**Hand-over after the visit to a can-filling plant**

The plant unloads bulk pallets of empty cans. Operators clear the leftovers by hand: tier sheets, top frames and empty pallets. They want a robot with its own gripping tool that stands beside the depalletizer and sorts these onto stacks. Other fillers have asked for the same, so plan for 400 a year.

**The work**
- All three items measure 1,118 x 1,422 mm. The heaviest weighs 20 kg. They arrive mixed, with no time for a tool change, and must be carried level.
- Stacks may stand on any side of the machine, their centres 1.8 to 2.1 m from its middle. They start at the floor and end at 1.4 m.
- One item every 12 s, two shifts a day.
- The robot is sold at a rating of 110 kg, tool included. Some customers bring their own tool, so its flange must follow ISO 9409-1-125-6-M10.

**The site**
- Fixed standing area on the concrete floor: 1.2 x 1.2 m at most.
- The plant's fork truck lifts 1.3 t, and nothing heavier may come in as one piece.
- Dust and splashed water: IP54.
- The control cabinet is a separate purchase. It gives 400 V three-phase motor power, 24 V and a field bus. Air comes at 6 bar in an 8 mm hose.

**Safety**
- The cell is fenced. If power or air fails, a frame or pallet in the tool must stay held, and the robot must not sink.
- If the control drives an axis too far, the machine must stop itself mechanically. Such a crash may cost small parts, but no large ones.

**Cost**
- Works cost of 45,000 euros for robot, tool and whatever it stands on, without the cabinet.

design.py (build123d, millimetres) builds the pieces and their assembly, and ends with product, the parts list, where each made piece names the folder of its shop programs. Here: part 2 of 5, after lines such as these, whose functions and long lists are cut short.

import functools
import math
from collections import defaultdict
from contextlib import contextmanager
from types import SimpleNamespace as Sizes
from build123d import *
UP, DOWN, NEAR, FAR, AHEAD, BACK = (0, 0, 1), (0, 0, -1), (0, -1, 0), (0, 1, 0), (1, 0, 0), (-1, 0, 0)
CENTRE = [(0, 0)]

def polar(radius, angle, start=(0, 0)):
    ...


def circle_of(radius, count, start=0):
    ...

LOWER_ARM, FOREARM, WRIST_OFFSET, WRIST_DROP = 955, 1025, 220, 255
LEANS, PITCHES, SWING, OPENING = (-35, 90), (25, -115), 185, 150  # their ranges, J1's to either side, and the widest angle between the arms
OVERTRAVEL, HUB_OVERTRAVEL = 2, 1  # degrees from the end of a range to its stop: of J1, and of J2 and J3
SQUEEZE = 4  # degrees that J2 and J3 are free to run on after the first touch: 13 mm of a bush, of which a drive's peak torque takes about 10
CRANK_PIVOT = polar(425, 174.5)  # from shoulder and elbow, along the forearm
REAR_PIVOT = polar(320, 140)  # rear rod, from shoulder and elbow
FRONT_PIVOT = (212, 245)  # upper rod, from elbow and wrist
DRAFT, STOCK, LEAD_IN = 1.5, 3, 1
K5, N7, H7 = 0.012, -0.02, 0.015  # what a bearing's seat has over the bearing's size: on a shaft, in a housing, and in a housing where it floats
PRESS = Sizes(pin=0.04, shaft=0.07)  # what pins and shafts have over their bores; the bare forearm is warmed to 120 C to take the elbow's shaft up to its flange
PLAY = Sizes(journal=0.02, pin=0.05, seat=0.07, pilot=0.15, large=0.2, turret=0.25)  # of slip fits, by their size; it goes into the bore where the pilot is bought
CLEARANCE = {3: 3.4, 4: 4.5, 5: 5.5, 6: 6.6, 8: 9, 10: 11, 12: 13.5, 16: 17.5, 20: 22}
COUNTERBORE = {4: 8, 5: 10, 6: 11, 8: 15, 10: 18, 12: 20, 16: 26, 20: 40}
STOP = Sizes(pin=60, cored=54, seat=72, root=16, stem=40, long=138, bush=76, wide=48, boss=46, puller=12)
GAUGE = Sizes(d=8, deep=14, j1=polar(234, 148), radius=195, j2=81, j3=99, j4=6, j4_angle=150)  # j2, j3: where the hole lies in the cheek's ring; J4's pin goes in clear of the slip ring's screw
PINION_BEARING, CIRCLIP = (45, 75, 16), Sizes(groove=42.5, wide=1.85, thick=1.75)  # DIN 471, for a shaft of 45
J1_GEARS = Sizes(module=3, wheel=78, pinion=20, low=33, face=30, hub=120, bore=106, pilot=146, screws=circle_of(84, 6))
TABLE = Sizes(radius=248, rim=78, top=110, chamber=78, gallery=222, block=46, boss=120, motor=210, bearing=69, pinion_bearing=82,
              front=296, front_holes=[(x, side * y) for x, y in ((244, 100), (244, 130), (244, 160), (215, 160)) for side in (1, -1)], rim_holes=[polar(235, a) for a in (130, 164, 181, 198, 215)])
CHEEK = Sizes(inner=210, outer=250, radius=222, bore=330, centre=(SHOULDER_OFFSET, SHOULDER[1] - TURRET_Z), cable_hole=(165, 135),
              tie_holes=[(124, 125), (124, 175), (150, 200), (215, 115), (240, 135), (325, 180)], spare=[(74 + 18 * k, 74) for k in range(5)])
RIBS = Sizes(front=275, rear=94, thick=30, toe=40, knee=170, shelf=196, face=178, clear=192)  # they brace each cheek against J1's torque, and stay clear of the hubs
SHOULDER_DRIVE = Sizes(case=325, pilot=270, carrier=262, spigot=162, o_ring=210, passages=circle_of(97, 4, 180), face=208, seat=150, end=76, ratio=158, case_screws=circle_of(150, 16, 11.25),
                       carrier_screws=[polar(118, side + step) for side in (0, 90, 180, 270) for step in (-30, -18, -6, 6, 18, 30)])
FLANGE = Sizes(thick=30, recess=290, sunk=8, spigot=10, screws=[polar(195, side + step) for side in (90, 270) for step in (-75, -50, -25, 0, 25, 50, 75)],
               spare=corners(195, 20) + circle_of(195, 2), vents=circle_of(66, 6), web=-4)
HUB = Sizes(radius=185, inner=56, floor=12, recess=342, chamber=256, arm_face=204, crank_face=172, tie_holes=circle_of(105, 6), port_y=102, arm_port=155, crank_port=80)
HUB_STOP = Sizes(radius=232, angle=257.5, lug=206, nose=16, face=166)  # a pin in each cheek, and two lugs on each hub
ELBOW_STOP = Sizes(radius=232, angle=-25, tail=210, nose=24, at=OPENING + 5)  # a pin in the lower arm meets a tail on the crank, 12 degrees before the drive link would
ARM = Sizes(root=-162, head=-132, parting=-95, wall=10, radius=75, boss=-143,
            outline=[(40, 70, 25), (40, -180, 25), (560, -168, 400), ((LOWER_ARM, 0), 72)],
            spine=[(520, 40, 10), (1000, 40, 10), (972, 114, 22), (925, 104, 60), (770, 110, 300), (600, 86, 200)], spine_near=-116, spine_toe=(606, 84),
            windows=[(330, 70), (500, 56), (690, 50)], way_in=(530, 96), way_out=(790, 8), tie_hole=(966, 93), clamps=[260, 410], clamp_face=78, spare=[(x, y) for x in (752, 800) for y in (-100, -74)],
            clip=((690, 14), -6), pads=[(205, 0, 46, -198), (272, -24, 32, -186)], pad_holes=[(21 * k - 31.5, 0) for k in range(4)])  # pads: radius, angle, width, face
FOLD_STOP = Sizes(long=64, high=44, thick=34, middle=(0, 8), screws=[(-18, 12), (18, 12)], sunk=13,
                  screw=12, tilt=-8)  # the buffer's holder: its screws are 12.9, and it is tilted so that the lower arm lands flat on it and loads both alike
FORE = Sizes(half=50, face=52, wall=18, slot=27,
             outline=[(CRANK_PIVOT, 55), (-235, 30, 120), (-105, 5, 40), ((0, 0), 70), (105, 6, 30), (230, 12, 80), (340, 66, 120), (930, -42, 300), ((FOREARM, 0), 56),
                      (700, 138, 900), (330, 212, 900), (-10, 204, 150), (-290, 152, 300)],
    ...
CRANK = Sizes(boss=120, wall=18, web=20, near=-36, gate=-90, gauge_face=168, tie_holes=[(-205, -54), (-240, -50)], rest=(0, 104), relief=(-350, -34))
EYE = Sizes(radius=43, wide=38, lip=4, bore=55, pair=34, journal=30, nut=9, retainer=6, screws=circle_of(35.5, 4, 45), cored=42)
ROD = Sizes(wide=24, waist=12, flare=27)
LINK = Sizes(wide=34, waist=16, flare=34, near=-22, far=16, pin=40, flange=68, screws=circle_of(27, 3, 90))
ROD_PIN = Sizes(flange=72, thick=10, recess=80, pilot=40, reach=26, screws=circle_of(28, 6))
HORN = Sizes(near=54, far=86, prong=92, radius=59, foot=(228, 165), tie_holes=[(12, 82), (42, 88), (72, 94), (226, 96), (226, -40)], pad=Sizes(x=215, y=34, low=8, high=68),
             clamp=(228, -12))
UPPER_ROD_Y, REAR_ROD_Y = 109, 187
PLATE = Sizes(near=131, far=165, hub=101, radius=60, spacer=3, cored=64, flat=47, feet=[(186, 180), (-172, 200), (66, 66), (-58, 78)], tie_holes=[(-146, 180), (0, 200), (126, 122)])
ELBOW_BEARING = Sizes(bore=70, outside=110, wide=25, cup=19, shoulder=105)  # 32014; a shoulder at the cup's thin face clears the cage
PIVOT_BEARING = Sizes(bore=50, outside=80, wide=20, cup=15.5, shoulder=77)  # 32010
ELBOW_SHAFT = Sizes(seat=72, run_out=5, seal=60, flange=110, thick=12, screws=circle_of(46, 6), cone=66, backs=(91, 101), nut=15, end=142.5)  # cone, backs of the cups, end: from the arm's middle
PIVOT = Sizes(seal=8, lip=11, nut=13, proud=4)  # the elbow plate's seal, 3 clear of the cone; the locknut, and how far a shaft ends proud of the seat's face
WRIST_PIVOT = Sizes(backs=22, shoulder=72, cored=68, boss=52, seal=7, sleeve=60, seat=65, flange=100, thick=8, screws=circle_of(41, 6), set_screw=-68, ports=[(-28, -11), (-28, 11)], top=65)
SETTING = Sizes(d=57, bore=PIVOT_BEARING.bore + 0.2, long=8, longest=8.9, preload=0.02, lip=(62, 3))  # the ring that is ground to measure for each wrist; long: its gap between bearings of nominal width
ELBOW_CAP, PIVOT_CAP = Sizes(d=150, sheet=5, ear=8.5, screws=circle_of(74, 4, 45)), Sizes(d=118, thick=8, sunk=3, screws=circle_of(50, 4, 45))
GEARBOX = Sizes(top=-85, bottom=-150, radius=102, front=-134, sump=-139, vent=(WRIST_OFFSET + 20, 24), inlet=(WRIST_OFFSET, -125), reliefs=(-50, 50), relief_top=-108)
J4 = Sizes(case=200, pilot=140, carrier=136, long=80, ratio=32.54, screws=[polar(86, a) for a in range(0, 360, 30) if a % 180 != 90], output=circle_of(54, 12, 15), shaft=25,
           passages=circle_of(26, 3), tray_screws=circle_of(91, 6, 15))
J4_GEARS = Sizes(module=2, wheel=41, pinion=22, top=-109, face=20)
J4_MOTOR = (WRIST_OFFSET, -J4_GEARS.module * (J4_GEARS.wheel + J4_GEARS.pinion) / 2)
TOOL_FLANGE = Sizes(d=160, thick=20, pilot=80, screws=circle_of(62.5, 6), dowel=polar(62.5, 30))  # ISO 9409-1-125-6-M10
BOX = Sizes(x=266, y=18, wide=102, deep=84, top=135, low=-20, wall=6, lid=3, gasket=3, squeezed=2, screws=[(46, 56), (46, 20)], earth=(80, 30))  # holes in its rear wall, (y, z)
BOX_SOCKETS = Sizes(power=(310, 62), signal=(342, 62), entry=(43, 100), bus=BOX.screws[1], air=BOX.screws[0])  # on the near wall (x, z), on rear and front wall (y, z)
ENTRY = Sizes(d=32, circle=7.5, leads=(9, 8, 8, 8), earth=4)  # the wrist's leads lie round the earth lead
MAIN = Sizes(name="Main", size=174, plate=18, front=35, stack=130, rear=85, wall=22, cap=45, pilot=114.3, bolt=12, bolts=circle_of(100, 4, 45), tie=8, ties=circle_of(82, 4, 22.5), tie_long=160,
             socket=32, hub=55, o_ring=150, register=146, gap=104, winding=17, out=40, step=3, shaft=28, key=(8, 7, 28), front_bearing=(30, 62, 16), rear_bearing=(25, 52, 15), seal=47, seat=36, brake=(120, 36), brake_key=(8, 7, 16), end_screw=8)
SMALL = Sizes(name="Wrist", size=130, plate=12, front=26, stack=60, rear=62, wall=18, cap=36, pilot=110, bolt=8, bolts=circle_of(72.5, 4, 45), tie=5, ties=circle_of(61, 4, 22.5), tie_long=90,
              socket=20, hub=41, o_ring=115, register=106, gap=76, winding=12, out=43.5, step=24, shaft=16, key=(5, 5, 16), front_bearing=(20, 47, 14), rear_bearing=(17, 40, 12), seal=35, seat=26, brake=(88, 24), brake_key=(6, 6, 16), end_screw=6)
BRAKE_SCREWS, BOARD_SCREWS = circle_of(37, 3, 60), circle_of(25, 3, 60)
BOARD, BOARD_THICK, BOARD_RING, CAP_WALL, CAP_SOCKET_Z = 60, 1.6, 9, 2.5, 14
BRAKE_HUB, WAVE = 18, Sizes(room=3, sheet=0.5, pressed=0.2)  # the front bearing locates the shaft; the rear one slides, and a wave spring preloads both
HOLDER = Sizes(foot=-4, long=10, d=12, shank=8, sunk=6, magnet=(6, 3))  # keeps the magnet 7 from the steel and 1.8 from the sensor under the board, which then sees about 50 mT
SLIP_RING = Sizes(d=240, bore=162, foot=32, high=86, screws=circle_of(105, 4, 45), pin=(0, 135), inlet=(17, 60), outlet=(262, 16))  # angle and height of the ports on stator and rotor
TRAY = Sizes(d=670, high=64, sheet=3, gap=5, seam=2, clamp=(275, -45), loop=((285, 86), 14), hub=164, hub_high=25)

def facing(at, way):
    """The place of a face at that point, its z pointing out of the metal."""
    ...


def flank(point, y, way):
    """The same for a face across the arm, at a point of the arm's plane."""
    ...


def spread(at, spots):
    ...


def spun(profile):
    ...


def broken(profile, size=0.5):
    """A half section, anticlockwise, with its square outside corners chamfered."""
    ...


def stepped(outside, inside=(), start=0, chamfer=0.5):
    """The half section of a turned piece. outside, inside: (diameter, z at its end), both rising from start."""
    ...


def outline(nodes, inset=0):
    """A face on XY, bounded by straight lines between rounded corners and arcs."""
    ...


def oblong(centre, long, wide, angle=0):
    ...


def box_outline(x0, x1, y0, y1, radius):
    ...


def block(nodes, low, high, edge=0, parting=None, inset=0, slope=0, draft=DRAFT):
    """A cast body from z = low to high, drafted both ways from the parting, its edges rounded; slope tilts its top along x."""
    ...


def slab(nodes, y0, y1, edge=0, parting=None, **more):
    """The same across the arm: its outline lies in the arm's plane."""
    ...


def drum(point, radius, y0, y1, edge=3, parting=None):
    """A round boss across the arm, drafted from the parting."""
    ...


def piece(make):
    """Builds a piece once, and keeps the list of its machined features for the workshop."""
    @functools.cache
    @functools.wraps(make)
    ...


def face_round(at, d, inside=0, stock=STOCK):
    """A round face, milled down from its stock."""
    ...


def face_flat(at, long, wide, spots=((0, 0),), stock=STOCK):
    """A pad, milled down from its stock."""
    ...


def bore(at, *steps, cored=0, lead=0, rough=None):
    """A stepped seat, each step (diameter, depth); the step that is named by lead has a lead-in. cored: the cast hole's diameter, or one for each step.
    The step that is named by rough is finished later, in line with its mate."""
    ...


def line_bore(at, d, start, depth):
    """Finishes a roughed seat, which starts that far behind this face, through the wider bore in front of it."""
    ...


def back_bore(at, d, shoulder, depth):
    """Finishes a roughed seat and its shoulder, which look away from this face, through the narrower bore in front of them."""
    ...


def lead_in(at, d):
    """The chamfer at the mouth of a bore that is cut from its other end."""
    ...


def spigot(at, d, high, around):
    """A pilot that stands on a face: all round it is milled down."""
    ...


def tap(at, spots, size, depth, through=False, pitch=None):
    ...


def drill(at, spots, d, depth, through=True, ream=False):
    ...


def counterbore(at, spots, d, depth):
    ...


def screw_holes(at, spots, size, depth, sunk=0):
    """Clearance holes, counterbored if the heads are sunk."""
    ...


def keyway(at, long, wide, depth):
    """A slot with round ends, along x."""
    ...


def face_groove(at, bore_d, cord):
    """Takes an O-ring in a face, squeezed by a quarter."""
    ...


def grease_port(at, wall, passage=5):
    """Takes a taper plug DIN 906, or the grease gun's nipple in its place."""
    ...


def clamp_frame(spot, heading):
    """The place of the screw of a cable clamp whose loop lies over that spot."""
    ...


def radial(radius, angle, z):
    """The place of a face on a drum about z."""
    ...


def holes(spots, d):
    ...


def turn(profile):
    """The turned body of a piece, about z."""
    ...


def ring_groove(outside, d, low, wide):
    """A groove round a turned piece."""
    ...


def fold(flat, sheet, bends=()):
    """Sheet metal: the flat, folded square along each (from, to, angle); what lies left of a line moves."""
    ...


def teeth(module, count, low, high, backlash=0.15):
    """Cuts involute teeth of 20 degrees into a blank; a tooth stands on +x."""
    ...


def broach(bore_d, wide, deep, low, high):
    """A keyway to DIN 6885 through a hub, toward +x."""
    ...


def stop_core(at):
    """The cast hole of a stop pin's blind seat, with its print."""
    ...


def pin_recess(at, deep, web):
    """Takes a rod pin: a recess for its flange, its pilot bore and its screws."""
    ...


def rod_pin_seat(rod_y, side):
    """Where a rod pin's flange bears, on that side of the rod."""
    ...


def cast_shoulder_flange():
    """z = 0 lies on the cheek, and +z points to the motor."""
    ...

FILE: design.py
@piece
def make_shoulder_flange():
    boss, floor = CHEEK.outer - SHOULDER_DRIVE.face, FLANGE.thick - FLANGE.sunk
    with BuildPart() as flange:
        add(cast_shoulder_flange())
        seat, top, inner = facing((0, 0, floor), UP), facing((0, 0, FLANGE.thick), UP), facing((0, 0, -boss), DOWN)
        drill(seat * Pos(0, 0, STOCK), FLANGE.vents, CLEARANCE[6], floor + STOCK - FLANGE.web)
        face_round(seat, FLANGE.recess - 6, MAIN.pilot - 8)
        lead_in(seat, MAIN.pilot)
        grease_port(seat * Pos(*SHOULDER_DRIVE.passages[0]), 30, 6)  # grease goes in here, through the reducer, and out of the hub
        tap(seat, MAIN.bolts, MAIN.bolt, 22)
        screw_holes(seat, SHOULDER_DRIVE.carrier_screws, 12, floor + boss + STOCK)
        screw_holes(top, FLANGE.screws, 16, FLANGE.thick + STOCK, sunk=12)
        tap(top, FLANGE.spare, 8, 14)
        drill(top, [polar(GAUGE.radius, GAUGE.j2)], GAUGE.d + 1, FLANGE.thick + STOCK)  # lets the gauge pin through; the far flange is turned half round
        spigot(facing((0, 0, 0), DOWN), CHEEK.bore - PLAY.large, FLANGE.spigot - 1, 2 * CHEEK.radius + 6)
        face_round(inner, 268, 150)
        bore(inner, (SHOULDER_DRIVE.spigot + PLAY.seat, 8), cored=154)  # the pilots of cheek, reducer and motor are cut in one holding
        bore(facing((0, 0, FLANGE.web), DOWN), (MAIN.pilot, floor + STOCK - FLANGE.web), cored=MAIN.pilot - 9, lead=None)
        drill(inner, SHOULDER_DRIVE.passages[:1], 8, floor + boss - 24, through=False)
    return flange.part


@piece
def make_centre_gear():
    g, hub = J1_GEARS, TABLE.bearing - J1_GEARS.low
    with BuildPart() as gear:
        turn(stepped([(g.module * (g.wheel + 2), g.face), (g.hub + 10, hub), (g.hub + K5, hub + 15.5)], [(g.pilot, 4), (g.bore, hub + 15.5)]))
        screw_holes(facing((0, 0, g.face), UP), g.screws, 8, g.face, sunk=9)
        teeth(g.module, g.wheel, 0, g.face)
    return gear.part


J1_PINION = Sizes(low=J1_GEARS.low - 3, face=J1_GEARS.face + 6, long=TABLE.motor - 5 - (J1_GEARS.low - 3))


@piece
def make_j1_pinion():
    g, p, socket, (journal, _, wide) = J1_GEARS, J1_PINION, MAIN.out - 5, PINION_BEARING
    shoulder = TABLE.pinion_bearing - p.low
    with BuildPart() as pinion:
        turn(stepped([(g.module * (g.pinion + 2), p.face), (52, shoulder), (journal + K5, shoulder + wide + 6.5), (44, p.long)], [(0, p.long - socket), (MAIN.shaft, p.long)]))
        ring_groove(journal, CIRCLIP.groove, shoulder + wide, CIRCLIP.wide)
        screw_holes(facing((0, 0, p.long), UP), CENTRE, 8, socket + 44)
        counterbore(facing((0, 0, 0), DOWN), CENTRE, COUNTERBORE[8], p.long - socket - 44)
        keyway(facing((22, 0, p.long - 12), AHEAD) * Rot(0, 0, 90), 44, MAIN.key[0], 12)
        teeth(g.module, g.pinion, 0, p.face)
    return pinion.part


# ---------------------------------------------------------------- Lower arm and crank; each has its origin on the shoulder axis

def hub_room(side, face):
    """The grease chamber and the room for a reducer's case, open toward the cheek."""
    d, floor = SHOULDER_DRIVE, HUB.inner + HUB.floor
    profile = [(0, floor), (140, floor), (168, floor + 30), (168, d.seat - 44), (158, d.seat - 35), (HUB.chamber / 2, d.seat - 35), (HUB.chamber / 2, d.seat + STOCK), (HUB.recess / 2, d.seat + STOCK),
               (HUB.recess / 2 + 2, face + 40), (0, face + 40)]
    return flank((0, 0), 0, FAR if side > 0 else NEAR) * spun(profile)


def hub_plug(side):
    """The grease outlet."""
    return Rot(90, 0, 0) * radial(HUB.radius + 3, HUB.crank_port if side > 0 else HUB.arm_port, -side * HUB.port_y)


def stop_gap(pin, lug, nose, off_parting):
    """The angle between a stop pin and the rounded nose that touches its bush, each on its radius."""
    apart = STOP.bush / 2 + nose - off_parting * math.tan(math.radians(DRAFT))
    return math.degrees(math.acos((pin ** 2 + lug ** 2 - apart ** 2) / (2 * pin * lug)))


def stop_lugs(lowest, highest, y0, y1, parting):
    """Two lugs on a hub, which meet the stop's bush when the link has run a little past those angles."""
    s = HUB_STOP
    gap = stop_gap(s.radius, s.lug, s.nose, RIBS.face - STOP.root - STOP.wide - abs(parting)) + HUB_OVERTRAVEL
    return [slab(oblong(polar(s.lug - s.nose, a), 4 * s.nose, 2 * s.nose, a), y0, y1, 3, parting) for a in (s.angle + gap - lowest, s.angle - gap - highest)]


def reducer_seat(side):
    grease_port(hub_plug(side), 26)
    at = flank((0, 0), side * SHOULDER_DRIVE.seat, FAR if side > 0 else NEAR)
    face_round(at, HUB.recess - 4, HUB.chamber)
    bore(at, (SHOULDER_DRIVE.pilot + PLAY.large, 17), cored=HUB.chamber - 1)
    tap(at, SHOULDER_DRIVE.case_screws, 12, 24)


ARM_SLOPE = (ARM.root - ARM.head) / LOWER_ARM
ARM_STOP, ARM_GATE = polar(ELBOW_STOP.radius, ELBOW_STOP.angle), -HUB.radius - 5
ARM_STOP_SEAT = flank(ARM_STOP, -HUB.inner, FAR)


@functools.cache
def arm_room():
    """The hollow of the lower arm, its windows toward the front, and the cables' ways in and out."""
    nodes = [(192, 70, 24), ((0, 0), -180), (95, -179, 24), (560, -168, 400), (LOWER_ARM - 75, -90, 30), (LOWER_ARM - 75, 71, 30)]
    room = slab(nodes, ARM.root + ARM.wall, -HUB.inner - ARM.wall, 6, ARM.parting, inset=ARM.wall, slope=ARM_SLOPE)
    windows = [facing((x, ARM.parting, -40), DOWN) * Solid.extrude(outline(oblong((0, 0), long, 40)), (0, 0, 190)) for x, long in ARM.windows]
    way_in = facing((ARM.way_in[0], ARM.parting, 30), UP) * Solid.extrude(outline(oblong((0, 0), ARM.way_in[1], 36)), (0, 0, 110))
    spine = slab([(620, 40, 6), (868, 40, 6), (868, 92, 8), (770, 94, 200), (620, 72, 6)], ARM.spine_near + ARM.wall, -HUB.inner - ARM.wall - 2, 4, ARM.parting)
    boss = drum(ARM_STOP, STOP.boss, ARM.root, -HUB.inner, 0, -HUB.inner)  # for the elbow's stop pin
    return room.cut(boss).fuse(*windows, way_in, spine, slab(oblong(ARM.way_out, 110, 56), ARM.parting, -10, parting=ARM.parting))


@functools.cache
def cast_lower_arm():
    head = (LOWER_ARM, 0)
    with BuildPart() as arm:
        add(slab(ARM.outline, ARM.root, -HUB.inner - 1, 10, ARM.parting, slope=ARM_SLOPE))
        with BuildSketch(Plane.XY) as hub:
            Polygon((0, -HUB.arm_face), (HUB.radius, -HUB.arm_face), (HUB.radius + 3, ARM.parting), (HUB.radius - 32, -HUB.inner), (0, -HUB.inner), align=None)
            fillet([v for v in hub.vertices() if v.X > 0 and v.Y != ARM.parting], 4)
        revolve(axis=Axis.Y)
        add([drum(head, ARM.radius + 2, ARM.boss - STOCK, -HUB.inner, 2, ARM.parting), slab(ARM.spine, ARM.spine_near, -HUB.inner - 2, 8, ARM.parting)])
        add([drum((LOWER_ARM + x, z), ELBOW_CAP.ear + 3, ARM.boss - STOCK, ARM.parting, 2, ARM.parting) for x, z in ELBOW_CAP.screws])
        add(slab(oblong(polar(HUB.radius - 1, -28), 90, 30, 62), 6 - HUB.arm_face, ARM.parting, 3, ARM.parting))
        for radius, angle, wide, face in ARM.pads:
            add(slab(oblong(polar(radius, angle), 68 + wide, wide, angle + 90), face, ARM.parting, 3, ARM.parting))
        add([*stop_lugs(90 - LEANS[1], 90 - LEANS[0], -HUB_STOP.face, ARM.parting, ARM.parting), drum(ARM_STOP, STOP.boss, ARM.parting, -HUB.inner, 0, ARM.parting)])
        add(slab(box_outline(ARM_GATE, -178, -24, 24, 4), ARM.parting - 24, ARM.parting, 2, ARM.parting, draft=1.05))  # the gate's pad
        for x in ARM.clamps:
            add(facing((x, ARM.parting, ARM.clamp_face - 28), UP) * spun([(0, 0), (15, 0), (14, 28), (0, 28)]))
        add([arm_room(), hub_room(-1, HUB.arm_face), drum(head, 48, ARM.boss - 30, -HUB.inner + 30, 0, ARM.parting), stop_core(ARM_STOP_SEAT)], mode=Mode.SUBTRACT)
    return arm.part


@piece
def make_lower_arm():
    with BuildPart() as arm:
        add(cast_lower_arm())
        reducer_seat(-1)
        tap(flank((0, 0), -HUB.inner, FAR), HUB.tie_holes, 8, HUB.floor, through=True, pitch=1)  # for the fixture's screws, and plugged after
        tap(flank(ARM.tie_hole, -HUB.inner, FAR), CENTRE, 8, -ARM.spine_near - HUB.inner, through=True)
        head = flank((LOWER_ARM, 0), ARM.boss, NEAR)
        face_round(head, 2 * ARM.radius + 24, 92)
        b, s = ELBOW_BEARING, ELBOW_SHAFT
        bore(head, (b.outside + N7, -ARM.boss - s.backs[0] + b.cup), (b.shoulder, -ARM.boss - s.cone), (100, -ARM.boss - HUB.inner), cored=92)
        tap(head, ELBOW_CAP.screws, 6, 14)
        tap(facing((0, ARM.parting, ARM.clamp_face), UP), [(x, 0) for x in ARM.clamps], 8, 12)
        tap(facing((0, 0, 111), UP), ARM.spare, 8, 22, through=True)
        for radius, angle, _, face in ARM.pads:
            tap(flank(polar(radius, angle), face, NEAR) * Rot(0, 0, angle + 90), ARM.pad_holes, 8, 14)
        drill(flank(polar(GAUGE.radius, GAUGE.j2 - 90), ARM.pads[0][3], NEAR), CENTRE, GAUGE.d, GAUGE.deep, through=False, ream=True)
        bore(ARM_STOP_SEAT, (STOP.pin, STOP.seat), cored=STOP.cored - 2)
        screw_holes(flank(ARM.clip[0], -HUB.inner - 1, FAR), CENTRE, 6, ARM.wall - 1)
    return arm.part


CRANK_LENGTH, CRANK_LAG = math.hypot(*CRANK_PIVOT), math.degrees(math.atan2(CRANK_PIVOT[1], CRANK_PIVOT[0])) - 180
CRANK_TAIL = ELBOW_STOP.angle - stop_gap(ELBOW_STOP.radius, ELBOW_STOP.tail, ELBOW_STOP.nose, FORE.half + HUB.inner - STOP.root - STOP.wide) - (ELBOW_STOP.at - 180 + CRANK_LAG)
CRANK_GAUGE, CRANK_TIE_HOLES = GAUGE.j3 - CRANK_LAG, [*CRANK.tie_holes, polar(ELBOW_STOP.tail - 6, CRANK_TAIL)]


@functools.cache
def crank_slot():
    """The gap between the crank's ears; the crank lies along -x."""
    x = -CRANK_LENGTH
    return Pos(0, -FORE.slot, 0) * Solid.extrude(Rot(90, 0, 0) * outline([(x - 90, -110, 10), (x + 146, -110, 10), (x + 156, 28, 25), (x + 296, 76, 10), (x + 310, 130, 10), (x - 90, 130, 10)]), (0, 2 * FORE.slot, 0))


def crank_relief():
    """Taken from under the near ear, which so clears the J1 motor, its screw and its seat while the upper stop is squeezed."""
    (x, z), end = CRANK.relief, -CRANK_LENGTH - 90
    return slab([(end, z - 70, 10), (x + 130, z - 70, 5), (x, z, 60), (end, z, 10)], -FORE.half - 1, 1 - FORE.slot, 0, -FORE.half - 1)


@functools.cache
def cast_crank():
    pivot = (-CRANK_LENGTH, 0)
    with BuildPart() as crank:
        add(slab([(pivot, 57), (-150, -72, 200), ((0, 0), CRANK.boss), (-150, 72, 200)], CRANK.near, FORE.half, 7, FORE.half))
        add(slab([(pivot, 54), (-356, -50, 14), (-250, 8, 8)], -FORE.half, -FORE.slot, 5, -FORE.slot))
        add(drum(pivot, 42, 0, FORE.half + 2 + STOCK, 2, FORE.half))
        with BuildSketch(Plane.XY) as hub:
            Polygon((0, FORE.half), (HUB.radius + 3, FORE.half), (HUB.radius, HUB.crank_face), (0, HUB.crank_face), align=None)
            fillet([v for v in hub.vertices() if v.X > 0 and v.Y > FORE.half], 4)
        revolve(axis=Axis.Y)
        add(Rot(0, -CRANK.gate, 0) * slab(box_outline(178, HUB.radius + 12, -26, 26, 4), FORE.half, FORE.half + 24, 2, FORE.half, draft=1.05))  # the gate's pad
        add(stop_lugs(PITCHES[1] + CRANK_LAG, PITCHES[0] + CRANK_LAG, FORE.half, HUB_STOP.face, FORE.half))
        add(slab([((0, 0), 60), (polar(ELBOW_STOP.tail, CRANK_TAIL), ELBOW_STOP.nose)], CRANK.near, FORE.half, 5, FORE.half))  # the tail
        add(slab(oblong(polar(GAUGE.radius - 6, CRANK_GAUGE), 44, 32, CRANK_GAUGE), FORE.half, CRANK.gauge_face, 3, FORE.half))
        add(slab([((-208, -8), 36), ((0, 0), CRANK.boss - CRANK.wall - 8)], CRANK.near - 1, FORE.half - CRANK.web, 8, CRANK.near - 1), mode=Mode.SUBTRACT)
        add([drum(foot, 8, -FORE.half, CRANK.near + 4, 0, CRANK.near + 4) for foot in (*CRANK_TIE_HOLES, CRANK.rest)])  # it stands on these while it is bored
        add([crank_slot(), crank_relief(), hub_room(1, HUB.crank_face)], mode=Mode.SUBTRACT)
    return crank.part


def link_pin_bore(point, near, cored=0):
    """Both ears of a fork, bored in line for a link pin, down to the near face."""
    at = flank(point, FORE.face, FAR)
    face_round(at, 90, cored)
    bore(at, (LINK.pin, FORE.face + near), cored=cored)
    tap(at, LINK.screws, 6, 14)


@piece
def make_crank():
    with BuildPart() as crank:
        add(cast_crank())
        reducer_seat(1)
        link_pin_bore((-CRANK_LENGTH, 0), FORE.half)
        for way in (NEAR, FAR):  # for the fixture's screws
            drill(flank((0, 0), way[1] * FORE.half, way), [(x, -way[1] * z) for x, z in CRANK_TIE_HOLES], CLEARANCE[6], FORE.half + 1)
        drill(flank(polar(GAUGE.radius, CRANK_GAUGE), CRANK.gauge_face, FAR), CENTRE, GAUGE.d, GAUGE.deep, through=False, ream=True)
    return crank.part


# ---------------------------------------------------------------- Forearm, elbow plate and rods

def buffer_pad():
    x, z = FORE.buffer
    return box_outline(x - 46, x + 46, z - 30, z + 34, 10)


@functools.cache
def forearm_room():
    """The hollow of the forearm with its windows, the fork for the drive link, and the cables' way out."""
    # The walls carry J1's side load and twist past the windows, both ways in every cycle
    nodes = [(-339, 8, 29), (-235, 30, 120), (-105, 5, 34), ((0, 0), -47), (105, 6, 34), (230, 12, 80), (340, 66, 120), (964, -48, 31), (974, 72, 31),
             (700, 138, 900), (330, 212, 900), (-10, 204, 150), (-339, 140, 31)]
    room = slab(nodes, FORE.wall - FORE.half, FORE.half - FORE.wall, 8, inset=FORE.wall)
    windows = [slab(oblong(at, long + 3, FORE.window + 3, angle), -FORE.half - 30, FORE.half + 30) for at, long, angle in FORE.windows]
    fork = [(-520, -60, 10), (-125, -60, 10), (-125, 50, 10), (-335, 75, 20), (-385, 170, 10), (-520, 170, 10)]
    fork = Pos(0, -FORE.slot, 0) * Solid.extrude(Rot(90, 0, 0) * outline(fork), (0, 2 * FORE.slot, 0))
    way_out = facing((895, 0, -80), UP) * Solid.extrude(outline(oblong((0, 0), 90, 50)), (0, 0, 220))
    return room.fuse(*windows, fork, way_out)


@functools.cache
def forearm_holes():
    """The cast holes of elbow, wrist and link pin."""
    return [drum(at, d / 2 - 2, -90, 90, 0) for at, d in (((0, 0), ELBOW_SHAFT.seat), ((FOREARM, 0), WRIST_PIVOT.shoulder), (CRANK_PIVOT, LINK.pin))]


@functools.cache
def cast_forearm():
    with BuildPart() as arm:
        add(slab(FORE.outline, -FORE.half, FORE.half, 9))
        proud = FORE.face + STOCK
        add([drum(at, radius, -proud, proud, 2) for at, radius in (((0, 0), 60), ((FOREARM, 0), WRIST_PIVOT.boss), (CRANK_PIVOT, 42))])  # it lies on these three while it is bored
        add(slab(buffer_pad(), -proud, 2 - FORE.half, 2, 2 - FORE.half))
        for x, z in FORE.pads:
            add(facing((x, 0, z + FORE.pad_high - 20), UP) * spun([(0, 0), (24, 0), (20, 20), (0, 20)]))
        add([forearm_room(), *forearm_holes()], mode=Mode.SUBTRACT)
    return arm.part


NOSE_PLUGS = spread(facing((FOREARM, 0, WRIST_PIVOT.top), UP), WRIST_PIVOT.ports)  # grease for each wrist bearing

@piece
def make_forearm():
    with BuildPart() as arm:
        add(cast_forearm())
        w, cup = WRIST_PIVOT, (PIVOT_BEARING.outside + N7, FORE.face - WRIST_PIVOT.backs)
        for way, y in ((FAR, FORE.face), (NEAR, -FORE.face)):
            drill(flank((0, 0), way[1] * FORE.half, way), [(x, -way[1] * z) for x, z in FORE.tie_holes], CLEARANCE[6], FORE.wall + 1)  # for the fixture's screws, one by each boss
            face_round(flank((0, 0), y, way), 124, 62)
            nose = flank((FOREARM, 0), y, way)
            face_round(nose, 2 * w.boss + 4, w.cored - 6)
            bore(nose, cup, (w.shoulder, FORE.face), cored=w.cored - 6, rough=0 if way == NEAR else None)
        back_bore(flank((FOREARM, 0), FORE.face, FAR), cup[0], FORE.face + w.backs, 2 * FORE.face)  # both cups' seats and shoulders are finished in one holding
        elbow = flank((0, 0), FORE.face, FAR)
        bore(elbow, (ELBOW_SHAFT.seat, 2 * FORE.face), cored=62)
        tap(elbow, ELBOW_SHAFT.screws, 8, 20)
        link_pin_bore(CRANK_PIVOT, FORE.face, LINK.pin - 8)
        face_round(flank(CRANK_PIVOT, -FORE.face, NEAR), 90, LINK.pin - 8)
        pad = flank(FORE.buffer, -FORE.face, NEAR)
        face_flat(pad, 98, 70, [(0, 2)])
        tap(pad, FORE.buffer_screws, FOLD_STOP.screw, FORE.face - FORE.half + FORE.wall, through=True)
        drill(flank(FORE.buffer, FORE.half, FAR), [(x, -z) for x, z in FORE.buffer_screws], CLEARANCE[6], FORE.wall)
        screw_holes(flank((0, 0), FORE.half, FAR), [(x, -z) for (x, z), *_ in FORE.clips], 6, FORE.wall)
        tap(flank(FORE.earth, FORE.half, FAR), CENTRE, 6, FORE.wall, through=True)
        for port in NOSE_PLUGS:
            grease_port(port, w.top - 18)
        for x, z in FORE.pads:
            tap(facing((x, 0, z + FORE.pad_high), UP), CENTRE, 8, 9)
    return arm.part


def plate_core():
    return drum((0, 0), PLATE.cored / 2 + 1, PLATE.hub - 25, PLATE.far + 30, 0, (PLATE.near + PLATE.far) / 2)


def plate_relief():
    """A flat on the hub, which so clears the upper rod while the lower stop is squeezed."""
    flat = slab(box_outline(PLATE.flat, PLATE.radius + 20, -PLATE.radius, PLATE.radius, 8), PLATE.hub - 1, UPPER_ROD_Y + ROD.wide / 2 + 5, 4, PLATE.hub - 1)
    return link_frame((0, 0), PITCHES[1] - HUB_OVERTRAVEL - SQUEEZE + 90) * flat


@functools.cache
def cast_elbow_plate():
    """Most of it is."""
    middle = (PLATE.near + PLATE.far) / 2
    with BuildPart() as plate:
        add(slab([((0, 0), PLATE.radius + 4), (FRONT_PIVOT, 60), (140, 268, 90), (-165, 238, 90), (REAR_PIVOT, 58), (-132, 142, 70)], PLATE.near, PLATE.far, 4))
        add(drum((0, 0), PLATE.radius + 1, PLATE.hub, PLATE.far + STOCK, 2, middle))
        add([drum(foot, 11, PLATE.hub, middle, 0, middle) for foot in PLATE.feet])  # it is screwed down on these while it is bored, and they are milled off after
        add([plate_core(), plate_relief()], mode=Mode.SUBTRACT)
        for window in ([(14, 72, 12), (178, 238, 12), (14, 226, 12)], [(-14, 72, 12), (-14, 223, 12), (-112, 214, 12)]):
            add([slab(window, PLATE.near - 1, middle, 0, PLATE.near - 1), slab(window, middle, PLATE.far + 1, 0, PLATE.far + 1)], mode=Mode.SUBTRACT)
    return plate.part


@piece
def make_elbow_plate():
    with BuildPart() as plate:
        add(cast_elbow_plate())
        hub = flank((0, 0), PLATE.far, FAR)
        for spots, y in ((PLATE.feet, PLATE.hub), (PLATE.tie_holes, PLATE.near)):  # for the fixture's screws
            drill(flank((0, 0), y, NEAR), spots, CLEARANCE[6], PLATE.far - y)
        face_round(hub, 2 * PLATE.radius + 6, PLATE.cored)
        b, cone = PIVOT_BEARING, PLATE.far - PLATE.hub - PIVOT.lip
        bore(hub, (b.outside + N7, cone - b.wide + b.cup), (b.shoulder, cone), (72, PLATE.far - PLATE.hub), cored=PLATE.cored - 2)
        tap(hub, PIVOT_CAP.screws, 5, 13)
        seat = rod_pin_seat(UPPER_ROD_Y, 1)
        pin_recess(flank(FRONT_PIVOT, PLATE.far, FAR), PLATE.far - seat, seat - PLATE.near)
        seat = rod_pin_seat(REAR_ROD_Y, -1)
        pin_recess(flank(REAR_PIVOT, PLATE.near, NEAR), seat - PLATE.near, PLATE.far - seat)
        for foot in PLATE.feet:
            face_round(flank(foot, PLATE.near, NEAR), 28, stock=PLATE.near - PLATE.hub)
    return plate.part


def shank(long, s):
    """A rod that flares toward both eyes."""
    lower = [(15, -s.flare - 4, 6), (190, -s.waist, 700), (long - 190, -s.waist, 700), (long - 15, -s.flare - 4, 6)]
    return slab(lower + [(x, -z, r) for x, z, r in lower[::-1]], -s.wide / 2, s.wide / 2, 4)


def eye_holes(long, middle):
    """The cast holes of a rod's eyes."""
    r = EYE.cored / 2
    return [flank((x, 0), middle, FAR) * spun([(0, -30), (r + 1, -30), (r, 0), (r + 1, 30), (0, 30)]) for x in (0, long)]


def eye_flats(long, y0, y1):
    """Flats beside both eyes, by which the vises hold a rod."""
    return [slab(box_outline(x - 13, x + 13, -EYE.radius - 1.5, EYE.radius + 1.5, 1), y0 + 4, y1 - 4, draft=1.05) for x in (0, long)]


def eye_seat(at):
    """Takes a pair of tapered roller bearings against a lip; a cap holds them."""
    face_round(at, 2 * EYE.radius + 6, EYE.cored - 2)
    bore(at, (EYE.bore + N7, EYE.pair), (EYE.bore - 5, EYE.wide), cored=EYE.cored - 1)
    tap(at, EYE.screws, 5, 12)


@functools.cache
def cast_rod(long):
    half = EYE.wide / 2
    with BuildPart() as rod:
        add([shank(long, ROD), drum((0, 0), EYE.radius + 1, -half - STOCK, half, 2, 0), drum((long, 0), EYE.radius + 1, -half, half + STOCK, 2, 0)])
        add(eye_flats(long, -half, half))
        add(eye_holes(long, 0), mode=Mode.SUBTRACT)
    return rod.part


@piece
def levelling_rod(long):
    with BuildPart() as rod:
        add(cast_rod(long))
        eye_seat(flank((0, 0), -EYE.wide / 2, NEAR))
        eye_seat(flank((long, 0), EYE.wide / 2, FAR))
    return rod.part


def make_rear_rod():
    return levelling_rod(LOWER_ARM)


def make_upper_rod():
    return levelling_rod(FOREARM)


@functools.cache
def cast_drive_link():
    with BuildPart() as link:
        add(Pos(0, (LINK.near + LINK.far) / 2, 0) * shank(LOWER_ARM, Sizes(**{**vars(LINK), "wide": LINK.wide - 2})))
        add([drum((x, 0), EYE.radius + 1, LINK.near, LINK.far + STOCK, 2, (LINK.near + LINK.far) / 2) for x in (0, LOWER_ARM)])
        add(eye_flats(LOWER_ARM, LINK.near, LINK.far))
        add(eye_holes(LOWER_ARM, (LINK.near + LINK.far) / 2), mode=Mode.SUBTRACT)
    return link.part


@piece
def make_drive_link():
    with BuildPart() as link:
        add(cast_drive_link())
        for x in (0, LOWER_ARM):
            eye_seat(flank((x, 0), LINK.far, FAR))
    return link.part


# ---------------------------------------------------------------- Wrist

@functools.cache
def gear_room():
    """The chamber of the J4 gears."""
    room = block([((WRIST_OFFSET, 0), 51), (J4_MOTOR, 29)], GEARBOX.sump, J4_GEARS.top + 4, 4, GEARBOX.sump)
    mouths = [((WRIST_OFFSET, 0), 52, GEARBOX.bottom - 40, GEARBOX.sump + 2), (J4_MOTOR, 26, J4_GEARS.top - 4, GEARBOX.top + 30)]
    return room.fuse(*(Pos(*at) * spun([(0, low), (r, low), (r, high), (0, high)]) for at, r, low, high in mouths))


# Grease goes in at the near face, down through the reducer, and out at a plug in the middle of its output; the plug in the roof lets the air out.
GEARBOX_PLUGS = [facing((*GEARBOX.vent, GEARBOX.top + STOCK), UP), flank(GEARBOX.inlet, GEARBOX.front, NEAR)]
PRONG_SCREW = facing((0, WRIST_PIVOT.set_screw, HORN.radius + 3), UP)


@functools.cache
def cast_wrist_housing():
    low, top, r = GEARBOX.bottom - STOCK, GEARBOX.top + STOCK, HORN.radius + 1
    with BuildPart() as housing:
        with BuildSketch(Plane.XY.offset(low)) as plan:
            with Locations((WRIST_OFFSET, 0)):
                Circle(GEARBOX.radius)
            with Locations((WRIST_OFFSET, GEARBOX.front / 2)):
                Rectangle(136, -GEARBOX.front)
            fillet(plan.vertices(), 12)
        extrude(amount=top - low)
        for x in GEARBOX.reliefs:
            add(Pos(WRIST_OFFSET + x, GEARBOX.front - 4) * spun([(0, low), (10, low), (10, GEARBOX.relief_top - 6), (0, GEARBOX.relief_top)]), mode=Mode.SUBTRACT)
        add(slab([((0, 0), r), (122, low + 3, 20), (175, low + 3, 8), (175, top - 6, 8), (135, top - 6, 20)], -HORN.prong + 2, -HORN.near, 5, -HORN.near))
        add(slab(oblong((96, -70), 92, 28, -55), -HORN.prong, -HORN.prong + 14, 4, -HORN.prong), mode=Mode.SUBTRACT)
        horn = [((0, 0), r), (122, low + 3, 20), (256, low + 3, 8), (246, 140, 150), (FRONT_PIVOT, 62), (92, 118, 90), (0, 100, 25)]
        add(slab(horn, HORN.near, HORN.far, 4, HORN.near))
        for window in ([(138, 134, 8), (208, 130, 10), (210, 172, 14), (166, 182, 14)], [(62, 30, 30), (128, -66, 20), (196, -66, 14), (196, 78, 14), (60, 74, 16)]):
            add(slab(window, HORN.near - 1, HORN.far + 1, 0, HORN.far + 1, inset=-1), mode=Mode.SUBTRACT)
        add([drum((0, 0), r + 1, -HORN.prong - STOCK, -HORN.near, 2, -HORN.near), drum((0, 0), r + 1, HORN.near, GEARBOX.radius, 2, HORN.near)])
        add(drum(HORN.foot, 12, HORN.far - 2, GEARBOX.radius, 0, HORN.far - 2))  # it lies on this foot while it is bored
        add(Plane.YZ * brick(HORN.pad.y, HORN.near + 2, HORN.pad.low, HORN.pad.high, HORN.pad.x, BOX.x, 1.5))  # carries the wrist box
        add(gear_room(), mode=Mode.SUBTRACT)
    return housing.part


@piece
def make_wrist_housing():
    with BuildPart() as housing:
        add(cast_wrist_housing())
        near, far = flank((0, 0), -HORN.prong, NEAR), flank((0, 0), HORN.prong, FAR)
        face_round(near, 2 * HORN.radius + 8)
        bore(near, (PIVOT_BEARING.outside, PIVOT.nut + 2), (WRIST_PIVOT.sleeve, HORN.prong - HORN.near), lead=1, rough=1)
        tap(near, PIVOT_CAP.screws, 5, 13)
        tap(PRONG_SCREW, CENTRE, 8, HORN.radius + 4 - WRIST_PIVOT.sleeve / 2, through=True)
        face_round(far, 2 * HORN.radius + 8, stock=GEARBOX.radius - HORN.prong)
        bore(far, (WRIST_PIVOT.seat, HORN.prong - HORN.near))  # so wide that the boring head's nut follows it in, on its way to the near prong
        line_bore(far, WRIST_PIVOT.sleeve, HORN.prong + HORN.near, 2 * HORN.prong - PIVOT.nut - 2)  # both prongs and the face for the shaft's flange are finished in one holding
        tap(far, WRIST_PIVOT.screws, 8, 20)
        face_round(flank(HORN.foot, HORN.far + 1, FAR), 40, stock=GEARBOX.radius - HORN.far - 1)
        drill(flank((0, 0), HORN.near, NEAR), HORN.tie_holes, CLEARANCE[6], HORN.far - HORN.near)  # for the fixture's screws
        seat = rod_pin_seat(UPPER_ROD_Y, -1)
        pin_recess(flank(FRONT_PIVOT, HORN.near, NEAR), seat - HORN.near, HORN.far - seat)
        under, top = facing((WRIST_OFFSET, 0, GEARBOX.bottom), DOWN), facing((*J4_MOTOR, GEARBOX.top), UP)
        face_round(under, 2 * GEARBOX.radius + 4, 90)
        bore(under, (J4.pilot + PLAY.pilot, 6), cored=100)
        tap(under, J4.screws, 8, 18)
        face_flat(facing((WRIST_OFFSET + 16, -66, GEARBOX.top), UP), 180, 152)
        bore(top, (SMALL.pilot, 4), cored=50)
        tap(top, SMALL.bolts, SMALL.bolt, 15)
        tap(facing((BOX.x, 0, 0), AHEAD), BOX.screws, 6, 15)
        tap(flank((0, 0), HORN.near, NEAR), [HORN.clamp], 8, 14)
        for port, wall in zip(GEARBOX_PLUGS, (26, 45)):
            grease_port(port, wall, 6)
    return housing.part


@piece
def j4_gear(count, bore_d, key):
    g = J4_GEARS
    with BuildPart() as gear:
        turn(stepped([(g.module * (count + 2), g.face)], [(bore_d, g.face)]))
        broach(bore_d, *key, 0, g.face)
        teeth(g.module, count, 0, g.face)
    return gear.part


def make_j4_pinion():
    return j4_gear(J4_GEARS.pinion, SMALL.shaft, (SMALL.key[0], 2.3))


def make_j4_wheel():
    return j4_gear(J4_GEARS.wheel, J4.shaft, (8, 3.3))


@piece
def make_tool_flange():
    """ISO 9409-1-125-6-M10; z = 0 is the tool face."""
    f = TOOL_FLANGE
    with BuildPart() as flange:
        turn(stepped([(f.d, f.thick), (40 - 2 * PLAY.pin, f.thick + 4)], [(f.pilot, 8), (20, f.thick + 4)], chamfer=1))
        face = facing((0, 0, 0), DOWN)
        tap(face, f.screws, 10, f.thick, through=True)
        screw_holes(face, [(x, -y) for x, y in J4.output], 8, f.thick, sunk=9)
        drill(face, [(f.dowel[0], -f.dowel[1])], 10, 13, through=False, ream=True)
        drill(radial(f.d / 2, GAUGE.j4_angle, f.thick / 2), CENTRE, GAUGE.j4, 9, through=False, ream=True)
    return flange.part


LID_SCREWS = [(side * (BOX.wide / 2 - 6.5), y) for side in (1, -1) for y in (BOX.low + 6.5, BOX.top - 6.5)]


def box_room():
    """The outline of the wrist box's inside; its corners stay solid for the lid's screws."""
    x, low, high = BOX.wide / 2 - BOX.wall, BOX.low + BOX.wall, BOX.top - BOX.wall
    return [(*corner, 5) for corner in ((x - 10, low), (x, low + 10), (x, high - 10), (x - 10, high), (10 - x, high), (-x, high - 10), (-x, low + 10), (10 - x, low))]


@functools.cache
def cast_wrist_box():
    """z = 0 is the near face, and the box opens toward +z; x runs backward from its middle, y is height."""
    half, rim = BOX.wide / 2 + STOCK + 1, BOX.deep + STOCK
    with BuildPart() as box:
        add(block(box_outline(-half, half, BOX.low, BOX.top, 6), -STOCK, rim, 0, rim, draft=1.1))
        add(block(box_room(), BOX.wall, rim + 1, 3, rim + 1, draft=0), mode=Mode.SUBTRACT)
    return box.part


@piece
def make_wrist_box():
    """A key reaches its screws through the holes of bus and air."""
    s, middle, high = BOX_SOCKETS, (BOX.top + BOX.low) / 2, BOX.top - BOX.low + 20
    rim, near = facing((0, 0, BOX.deep), UP), facing((0, 0, 0), DOWN)
    rear, front = facing((BOX.wide / 2, 0, 0), AHEAD), facing((-BOX.wide / 2, 0, 0), BACK)
    on_near = lambda x, z: (BOX.x + BOX.wide / 2 - x, -z)
    on_side = lambda way, y, z: (z, way * (y - BOX.y))
    with BuildPart() as box:
        add(cast_wrist_box())
        face_flat(rim, BOX.wide + 30, high, [(0, middle)])
        tap(rim, LID_SCREWS, 4, 11)
        face_flat(near, BOX.wide + 30, high, [(0, -middle)])
        for spot, size, pitch in ((s.power, 20, 1.5), (s.signal, 12, 1)):
            tap(near, [on_near(*spot)], size, BOX.wall, through=True, pitch=pitch)
        for wall, way in ((rear, 1), (front, -1)):
            face_flat(wall, high, BOX.deep + 30, [(middle, way * BOX.deep / 2)], STOCK + 1)
        screw_holes(rear, [on_side(1, *spot) for spot in BOX.screws + [BOX.earth]], 6, BOX.wall)
        bore(rear * Pos(*on_side(1, *s.entry)), (ENTRY.d, BOX.wall))
        for spot, size, pitch in ((s.bus, 20, 1.5), (s.air, 12, 1)):
            tap(front, [on_side(-1, *spot)], size, BOX.wall, through=True, pitch=pitch)
    return box.part


def lid_outline():
    return outline(box_outline(-BOX.wide / 2, BOX.wide / 2, BOX.low, BOX.top, 4))


@piece
def make_wrist_box_lid():
    """Bare under its screws' heads, so that they earth it."""
    with BuildPart() as lid:
        with BuildSketch() as flat:
            add(lid_outline())
            add(holes(LID_SCREWS, CLEARANCE[4]), mode=Mode.SUBTRACT)
        fold(flat.sketch, BOX.lid)
    return lid.part


@piece
def make_wrist_box_gasket():
    """Drawn at its free thickness; the lid squeezes it by a third."""
    with BuildPart() as gasket:
        with BuildSketch() as flat:
            add(lid_outline())
            add([outline(box_room()), *holes(LID_SCREWS, CLEARANCE[4])], mode=Mode.SUBTRACT)
        fold(flat.sketch, BOX.gasket)
    return gasket.part


# ---------------------------------------------------------------- Pivots

ROD_PIN_END = ROD_PIN.reach + EYE.pair + EYE.nut
ELBOW_SHAFT_ENDS = FORE.face + ELBOW_SHAFT.end, FORE.face - PLATE.far - PIVOT.proud
WRIST_SHAFT_END, WRIST_CONE = HORN.prong + PIVOT.proud, WRIST_PIVOT.backs + PIVOT_BEARING.wide
SETTING_SEAT = WRIST_PIVOT.backs - SETTING.long
WRIST_NUT, DOG_POINT = WRIST_SHAFT_END - PIVOT.nut - 1, Sizes(d=5.5, long=4, tip=28.5, groove=9)


@piece
def make_rod_pin():
    p, end = ROD_PIN, ROD_PIN_END
    with BuildPart() as pin:
        turn(stepped([(p.flange, 0), (p.pilot - PLAY.pin, p.reach), (EYE.journal + K5, end)], [(26, 14), (0, end)], -p.thick, 1))
        screw_holes(facing((0, 0, -p.thick), DOWN), p.screws, 6, p.thick, sunk=6)
    return pin.part


@piece
def make_rod_cap():
    with BuildPart() as cap:
        turn(stepped([(2 * EYE.radius - 2, 12)], [(48, EYE.nut + 1), (0, 12)], chamfer=1))
        screw_holes(facing((0, 0, 12), UP), EYE.screws, 5, 12, sunk=5.5)
    return cap.part


@piece
def make_link_pin():
    shoulder = FORE.face - LINK.far
    end = shoulder + EYE.pair + 6
    with BuildPart() as pin:
        turn(stepped([(LINK.flange, 0), (LINK.pin + PRESS.pin, shoulder), (EYE.journal + K5, end)], start=-6, chamfer=1))
        screw_holes(facing((0, 0, -6), DOWN), LINK.screws, 6, 6)
        tap(facing((0, 0, end), UP), CENTRE, 10, 22)
    return pin.part


@piece
def make_link_bush():
    long = FORE.half + LINK.near + EYE.lip
    with BuildPart() as bush:
        turn(stepped([(LINK.pin + PRESS.pin, long)], [(EYE.journal, 7), (0, long)]))
        screw_holes(facing((0, 0, long), UP), CENTRE, 10, long - 7, sunk=11)
    return bush.part


@piece
def make_link_retainer():
    with BuildPart() as ring:
        turn(stepped([(2 * EYE.radius - 2, EYE.retainer)], [(EYE.bore - 5, EYE.retainer)]))
        screw_holes(facing((0, 0, EYE.retainer), UP), EYE.screws, 5, EYE.retainer)
    return ring.part


@piece
def make_elbow_shaft():
    """z = 0 lies on the forearm's far face, and +z points to the lower arm. It bends most where it leaves the forearm, so its seat runs out there in a cone"""
    s, plate, (near, far) = ELBOW_SHAFT, FORE.face - PLATE.hub - PIVOT.lip, ELBOW_SHAFT_ENDS
    lands = [(PIVOT_BEARING.bore + K5, far, plate), (s.seal, plate, -s.thick), (s.flange, -s.thick, 0),
             (s.seat + PRESS.shaft, 0, 2 * FORE.face - s.run_out), (ELBOW_BEARING.bore + K5, 2 * FORE.face, near), (0, near, far)]  # diameter, from, to
    with BuildPart() as shaft:
        turn(broken([(d / 2, z) for d, *ends in lands for z in ends], 1))
        screw_holes(facing((0, 0, -s.thick), DOWN), s.screws, 8, s.thick)
    return shaft.part


@piece
def spacer(outside, inside, long):
    with BuildPart() as ring:
        turn(stepped([(outside, long)], [(inside, long)]))
    return ring.part


def make_seal_runner():
    return spacer(80, ELBOW_BEARING.bore + PLAY.seat, ELBOW_SHAFT.cone - FORE.face)


def make_cup_spacer():
    return spacer(ELBOW_BEARING.outside - 0.1, 100, ELBOW_SHAFT.backs[1] - ELBOW_SHAFT.backs[0])


def make_plate_spacer():
    """Parts the cups of the elbow plate, so that the cones stay clear of each other and the nut preloads them."""
    return spacer(PIVOT_BEARING.outside - 0.1, 72, PLATE.spacer)


@piece
def make_cup_ring():
    """Reaches from the elbow's outer cup to the cap."""
    b = ELBOW_BEARING
    long = -ARM.boss - ELBOW_SHAFT.backs[1] - b.cup
    with BuildPart() as ring:
        turn(stepped([(b.outside - 0.1, long)], [(b.shoulder, b.wide - b.cup), (98, long)]))
    return ring.part


@piece
def make_elbow_cap():
    c = ELBOW_CAP
    with BuildPart() as cap:
        with BuildSketch() as flat:
            Circle(c.d / 2)
            with Locations(*c.screws):
                Circle(c.ear)
            fillet([v for v in flat.vertices() if abs(math.hypot(v.X, v.Y) - c.d / 2) < 0.01 and abs(v.Y) > 1], 4)
            add(holes(c.screws, CLEARANCE[6]), mode=Mode.SUBTRACT)
        fold(flat.sketch, c.sheet)
    return cap.part


@piece
def make_pivot_cap():
    c, b = PIVOT_CAP, PIVOT_BEARING
    reach = PLATE.far - PLATE.hub - PIVOT.lip - b.wide - PLATE.spacer - b.cup  # to the elbow plate's outer cup
    with BuildPart() as cap:
        turn(stepped([(b.outside - 0.1, 0), (c.d, c.thick)], [(b.shoulder, b.wide - b.cup - reach), (72, PIVOT.proud + 1), (0, c.thick)], -reach, 0.3))
        screw_holes(facing((0, 0, c.thick), UP), c.screws, 5, c.thick, sunk=c.sunk)
    return cap.part


@piece
def make_wrist_shaft():
    """It slips in cold, up to its flange on the far prong. Its nut, at 200 N m, clamps sleeve, cones, spacer and setting ring against its shoulder, so the preload doesn't pass through the prongs. +z points to the nut."""
    w = WRIST_PIVOT
    with BuildPart() as shaft:
        turn(stepped([(w.flange, -HORN.prong), (w.seat - PLAY.journal, -HORN.near), (w.sleeve - PLAY.journal, -WRIST_CONE), (PIVOT_BEARING.bore - PLAY.journal, WRIST_SHAFT_END)], start=-HORN.prong - w.thick, chamfer=1))
        screw_holes(facing((0, 0, -HORN.prong - w.thick), DOWN), w.screws, 8, w.thick)
    return shaft.part


@piece
def make_cone_spacer():
    """With the setting ring it parts the wrist's cones. Its collar keeps it on the axis until the shaft comes, and its lip does so for the ring."""
    w, s, (lip, high) = WRIST_PIVOT, SETTING, SETTING.lip
    with BuildPart() as ring:
        turn(stepped([(s.d, -4), (w.shoulder - 1, 4), (lip, SETTING_SEAT + high)], [(s.bore, SETTING_SEAT), (s.d + 0.2, SETTING_SEAT + high)], -w.backs))
    return ring.part


def make_setting_ring():
    """Sets the wrist bearings' preload. Bearings and shoulders leave it a gap of 7.9 to 8.75, so it is ground to measure: with the cups pressed in and no seals,
    the pivot is clamped on a trial ring of the longest size, and its end play is read. The ring is ground shorter than that by the play and the preload, within 0.01,
    which loads the rollers with about 3 kN. It passes through the far cup, so it can be changed after a trial."""
    return spacer(SETTING.d, SETTING.bore, SETTING.long - SETTING.preload)


@piece
def make_wrist_sleeve():
    """It finds its own place in the near prong, and the set screw then locks it there; the groove takes the screw's burr."""
    w = WRIST_PIVOT
    with BuildPart() as sleeve:
        turn(stepped([(w.sleeve - PLAY.journal, WRIST_NUT)], [(PIVOT_BEARING.bore, WRIST_NUT)], WRIST_CONE, 1))
        ring_groove(w.sleeve, 2 * DOG_POINT.tip, -w.set_screw - DOG_POINT.groove / 2, DOG_POINT.groove)
    return sleeve.part


@piece
def make_buffer_holder():
    with BuildPart() as holder:
        with Locations(FOLD_STOP.middle):
            Box(FOLD_STOP.long, FOLD_STOP.high, FOLD_STOP.thick, align=(Align.CENTER, Align.CENTER, Align.MIN))
        screw_holes(facing((0, 0, FOLD_STOP.thick), UP), FOLD_STOP.screws, FOLD_STOP.screw, FOLD_STOP.thick, sunk=FOLD_STOP.sunk)
    return holder.part


@piece
def make_buffer():
    """Bonded round the holder's lower side; it meets the lower arm when the elbow folds."""
    with BuildPart() as buffer:
        with BuildSketch() as flat:
            with Locations((0, -10)):
                RectangleRounded(88, 32, 9)
            with Locations(Rot(0, 0, FOLD_STOP.tilt) * Pos(*FOLD_STOP.middle)):
                Rectangle(FOLD_STOP.long, FOLD_STOP.high, mode=Mode.SUBTRACT)
        fold(flat.sketch, 25)
    return buffer.part


# ---------------------------------------------------------------- Servo motors; z runs from the mounting face to the encoder

MOTORS = {m.name: m for m in (MAIN, SMALL)}


def octagon(across, radius):
    return [(*p, radius) for p in circle_of(across / 2 / math.cos(math.radians(22.5)), 8, 22.5)]


def motor_end(m):
    return m.front + m.stack + m.rear


def cap_screws(m):
    return circle_of(m.size / 2 - 8, 4, 45)


@functools.cache
def cast_motor_flange(name):
    m = MOTORS[name]
    half, boss, floor = m.size / 2, m.front_bearing[1] / 2 + 9, m.front - m.winding - 3
    with BuildPart() as flange:
        add(block(box_outline(-half, half, -half, half, m.size / 13), -STOCK, m.plate, 2, -STOCK))
        add(block(octagon(m.size - 1, 6), m.plate - 4, m.front + STOCK, 0, m.plate - 4))
        add(spun([(0, -2 * STOCK), (m.pilot / 2 + 2, -2 * STOCK), (m.pilot / 2 + STOCK, -STOCK), (0, -STOCK)]))
        top, seat = m.front + STOCK, 6 + m.front_bearing[2] + STOCK
        add(spun([(0, seat), (boss - 1, seat), (boss, floor), (m.register / 2 - 2.5, floor), (m.register / 2 - 1.5, top), (0, top)]), mode=Mode.SUBTRACT)
    return flange.part


@piece
def motor_flange(name):
    m = MOTORS[name]
    journal, outer, wide = m.front_bearing
    with BuildPart() as flange:
        add(cast_motor_flange(name))
        back, boss, front = facing((0, 0, m.front), UP), facing((0, 0, 6 + wide), UP), facing((0, 0, 0), DOWN)
        face_round(back, m.size + 16, m.register - 6)
        bore(back, (m.register + PLAY.pilot, 4), cored=m.register - 6)
        face_round(boss, outer + 22)
        bore(boss, (outer + N7, wide), (outer - 8, wide + 1.5), (m.seal, wide + 7.5), (journal + 4, wide + 12))
        tap(back, m.ties, m.tie, 2.5 * m.tie)
        screw_holes(facing((0, 0, m.plate), UP), m.bolts, m.bolt, m.plate + STOCK)
        face_round(facing((0, 0, -3), DOWN), m.pilot + 8)
        spigot(front, m.pilot - PLAY.pilot, 3, 1.42 * m.size)
        face_groove(front, m.o_ring, 2)
    return flange.part


@functools.cache
def cast_motor_housing(name):
    """z = 0 lies on the stator."""
    m = MOTORS[name]
    floor = m.rear - m.wall - STOCK
    with BuildPart() as housing:
        add(block(octagon(m.size, 6), -STOCK, m.rear + STOCK, 0, -STOCK, draft=1.1))
        add(spun([(0, m.rear), (BOARD / 2 + 3, m.rear), (BOARD / 2 + 2, m.rear + BOARD_RING + STOCK), (0, m.rear + BOARD_RING + STOCK)]))
        with BuildSketch(Plane.XZ) as room:
            Polygon((0, -STOCK), (m.register / 2 - 1.5, -STOCK), (m.register / 2 - 3.5, floor), (0, floor), align=None)
            fillet([v for v in room.vertices() if v.X > 0 and v.Y > 0], 3)
        revolve(axis=Axis.Z, mode=Mode.SUBTRACT)
    return housing.part


def thermistor_hole(m):
    return polar(m.brake[0] / 2 + 3, -15)


def power_socket_z(m):
    return m.winding + 14


@piece
def motor_housing(name):
    m = MOTORS[name]
    _, outer, wide = m.rear_bearing
    with BuildPart() as housing:
        add(cast_motor_housing(name))
        rim, floor, back, ring = facing((0, 0, 0), DOWN), facing((0, 0, m.rear - m.wall), DOWN), facing((0, 0, m.rear), UP), facing((0, 0, m.rear + BOARD_RING), UP)
        face_round(rim, m.size + 16, m.register - 6)
        bore(rim, (m.register + PLAY.pilot, 4), cored=m.register - 6)
        face_round(floor, m.brake[0] + 2)
        bore(floor, (outer + H7, wide + WAVE.room), (20, m.wall + BOARD_RING + STOCK))
        face_round(ring, BOARD + 8)
        bore(ring, (42, 3), cored=19, lead=None)
        spigot(back, BOARD, BOARD_RING, m.size + 16)
        held = m.tie_long - m.stack - 2 * m.tie
        screw_holes(rim, [(x, -y) for x, y in m.ties], m.tie, held + 1)
        counterbore(back, m.ties, COUNTERBORE[m.tie], m.rear - held)
        screw_holes(back, BRAKE_SCREWS, 5, m.wall + STOCK)
        tap(back, cap_screws(m), 4, 10)
        tap(ring, BOARD_SCREWS, 3, 8)
        tap(facing((m.size / 2, 0, power_socket_z(m)), AHEAD), CENTRE, m.socket, (m.size - m.register) / 2 + 5, through=True, pitch=1.5)
        drill(back, [thermistor_hole(m)], 4, m.wall + STOCK + 4)
    return housing.part


def key_seat(m):
    return facing((m.shaft / 2, 0, m.key[2] / 2 + 2 - m.out), AHEAD) * Rot(0, 0, 90)


def brake_shoulder(m):
    return motor_end(m) - m.wall - m.brake[1]


def brake_key_seat(m):
    return facing((m.front_bearing[0] / 2, 0, brake_shoulder(m) + BRAKE_HUB / 2 + 0.5), AHEAD) * Rot(0, 0, 90)


@piece
def motor_shaft(name):
    m = MOTORS[name]
    end, (front, _, front_wide), (rear, _, rear_wide) = motor_end(m), m.front_bearing, m.rear_bearing
    with BuildPart() as shaft:
        turn(stepped([(m.shaft - 0.01, -m.step), (front + K5, 6 + front_wide), (m.seat + 5, m.front), (m.seat - 0.04, brake_shoulder(m)), (front + K5, end - m.wall),
                      (rear + K5, end - m.wall + rear_wide), (14, end + HOLDER.foot)], start=-m.out))  # the wrist's pinion is clamped against the first step
        counterbore(facing((0, 0, end + HOLDER.foot), UP), CENTRE, HOLDER.shank + 0.1, HOLDER.sunk)
        tap(facing((0, 0, -m.out), DOWN), CENTRE, m.end_screw, 2.5 * m.end_screw)
        for at, (wide, high, long) in ((key_seat(m), m.key), (brake_key_seat(m), m.brake_key)):
            keyway(at, long, wide, high / 2 + 0.5)
    return shaft.part


@piece
def make_magnet_holder():
    """Not magnetic, so that the magnet's field reaches the sensor; z = 0 lies on the shaft's end."""
    h = HOLDER
    with BuildPart() as holder:
        turn(stepped([(h.shank, 0), (h.d, h.long)], start=0.5 - h.sunk))
        counterbore(facing((0, 0, h.long), UP), CENTRE, h.magnet[0] + 0.1, h.magnet[1])
    return holder.part

def cap_form(m, inset):
    """The encoder cap's dome, crown and socket lobe; with an inset, the room inside."""
    across, crown, low = m.size - 30, m.size / 4, -1 if inset else 0
    with BuildPart() as form:
        add(block(octagon(across, 8), low, 12 - inset / 2, 0, low, inset, draft=2))
        wires = [(Pos(0, 0, z) * outline(octagon(size, 8), inset + 0.6)).outer_wire() for z, size in ((12 - inset / 2, across), (m.cap - 9 - inset, 2 * crown + 10))]
        add(Solid.make_loft(wires, ruled=True))
        add(Rot(90, 0, 0) * drum((0, 0), crown - inset, 4, m.cap - inset, 4 - inset, 4))
        add(block(box_outline(0, m.size / 2 - 2, -23, 23, 5), low, 30 - inset, 4 - inset, low, inset))
    return form.part


def cap_socket(m):
    return facing((m.size / 2 - 2.4, 0, CAP_SOCKET_Z), AHEAD)


@functools.cache
def moulded_cap(name):
    m = MOTORS[name]
    with BuildPart() as cap:
        add([block(octagon(m.size - 3, 6), 0, 3.5, 0, 0), cap_form(m, 0)])
        add(cap_form(m, CAP_WALL), mode=Mode.SUBTRACT)
        with Locations(*cap_screws(m)):
            Cylinder(CLEARANCE[4] / 2, 7, mode=Mode.SUBTRACT)
    return cap.part


@piece
def encoder_cap(name):
    with BuildPart() as cap:
        add(moulded_cap(name))
        drill(cap_socket(MOTORS[name]) * Pos(0, 0, 1), CENTRE, 12.3, 5)
    return cap.part


def make_main_motor_flange():
    return motor_flange("Main")


def make_main_motor_housing():
    return motor_housing("Main")


def make_main_motor_shaft():
    return motor_shaft("Main")


def make_main_encoder_cap():
    return encoder_cap("Main")


def make_wrist_motor_flange():
    return motor_flange("Wrist")


def make_wrist_motor_housing():
    return motor_housing("Wrist")


def make_wrist_motor_shaft():
    return motor_shaft("Wrist")


def make_wrist_encoder_cap():
    return encoder_cap("Wrist")


@piece
def make_encoder_board():
    with BuildPart() as board:
        with BuildSketch():
            Circle(BOARD / 2)
            with Locations(*BOARD_SCREWS):
                Circle(1.6, mode=Mode.SUBTRACT)
        extrude(amount=BOARD_THICK)
    return board.part


# ---------------------------------------------------------------- Tool

LOOP_CLAMP = facing((0, 0, -TRAY.sheet), DOWN) * clamp_frame((TRAY.loop[0][0], -TRAY.loop[0][1]), -TRAY.loop[1])  # under the tray


@piece
def make_tray_hub():
    """Holds the tray under the J4 reducer's case, round the turning flange."""
    with BuildPart() as hub:
        turn(stepped([(J4.case, TRAY.hub_high)], [(TRAY.hub, TRAY.hub_high)], chamfer=1))
        screw_holes(facing((0, 0, TRAY.hub_high), UP), J4.tray_screws, 6, TRAY.hub_high)
        drill(radial(J4.case / 2, GAUGE.j4_angle, TOOL_FLANGE.thick / 2), CENTRE, GAUGE.j4, (J4.case - TRAY.hub) / 2 + 1, ream=True)
    return hub.part


@piece
def make_tray_floor():
    with BuildPart() as floor:
        with BuildSketch() as flat:
            Circle(TRAY.d / 2 - TRAY.sheet)
            Circle(TRAY.hub / 2, mode=Mode.SUBTRACT)
            Rectangle(TRAY.d / 2, TRAY.seam, align=(Align.MIN, Align.CENTER), mode=Mode.SUBTRACT)
            add(holes(J4.tray_screws + [TRAY.clamp, tuple(LOOP_CLAMP.position)[:2]], CLEARANCE[6]) + holes([SLIP_RING.pin], CLEARANCE[10]), mode=Mode.SUBTRACT)
        fold(flat.sketch, TRAY.sheet)
    return floor.part


@piece
def make_tray_rim():
    with BuildPart() as rim:
        with BuildSketch(Plane.XZ):
            with Locations((TRAY.d / 2, 0)):
                Rectangle(TRAY.sheet, TRAY.high, align=(Align.MAX, Align.MIN))
        revolve(axis=Axis.Z, revolution_arc=360 - TRAY.gap)
    return rim.part
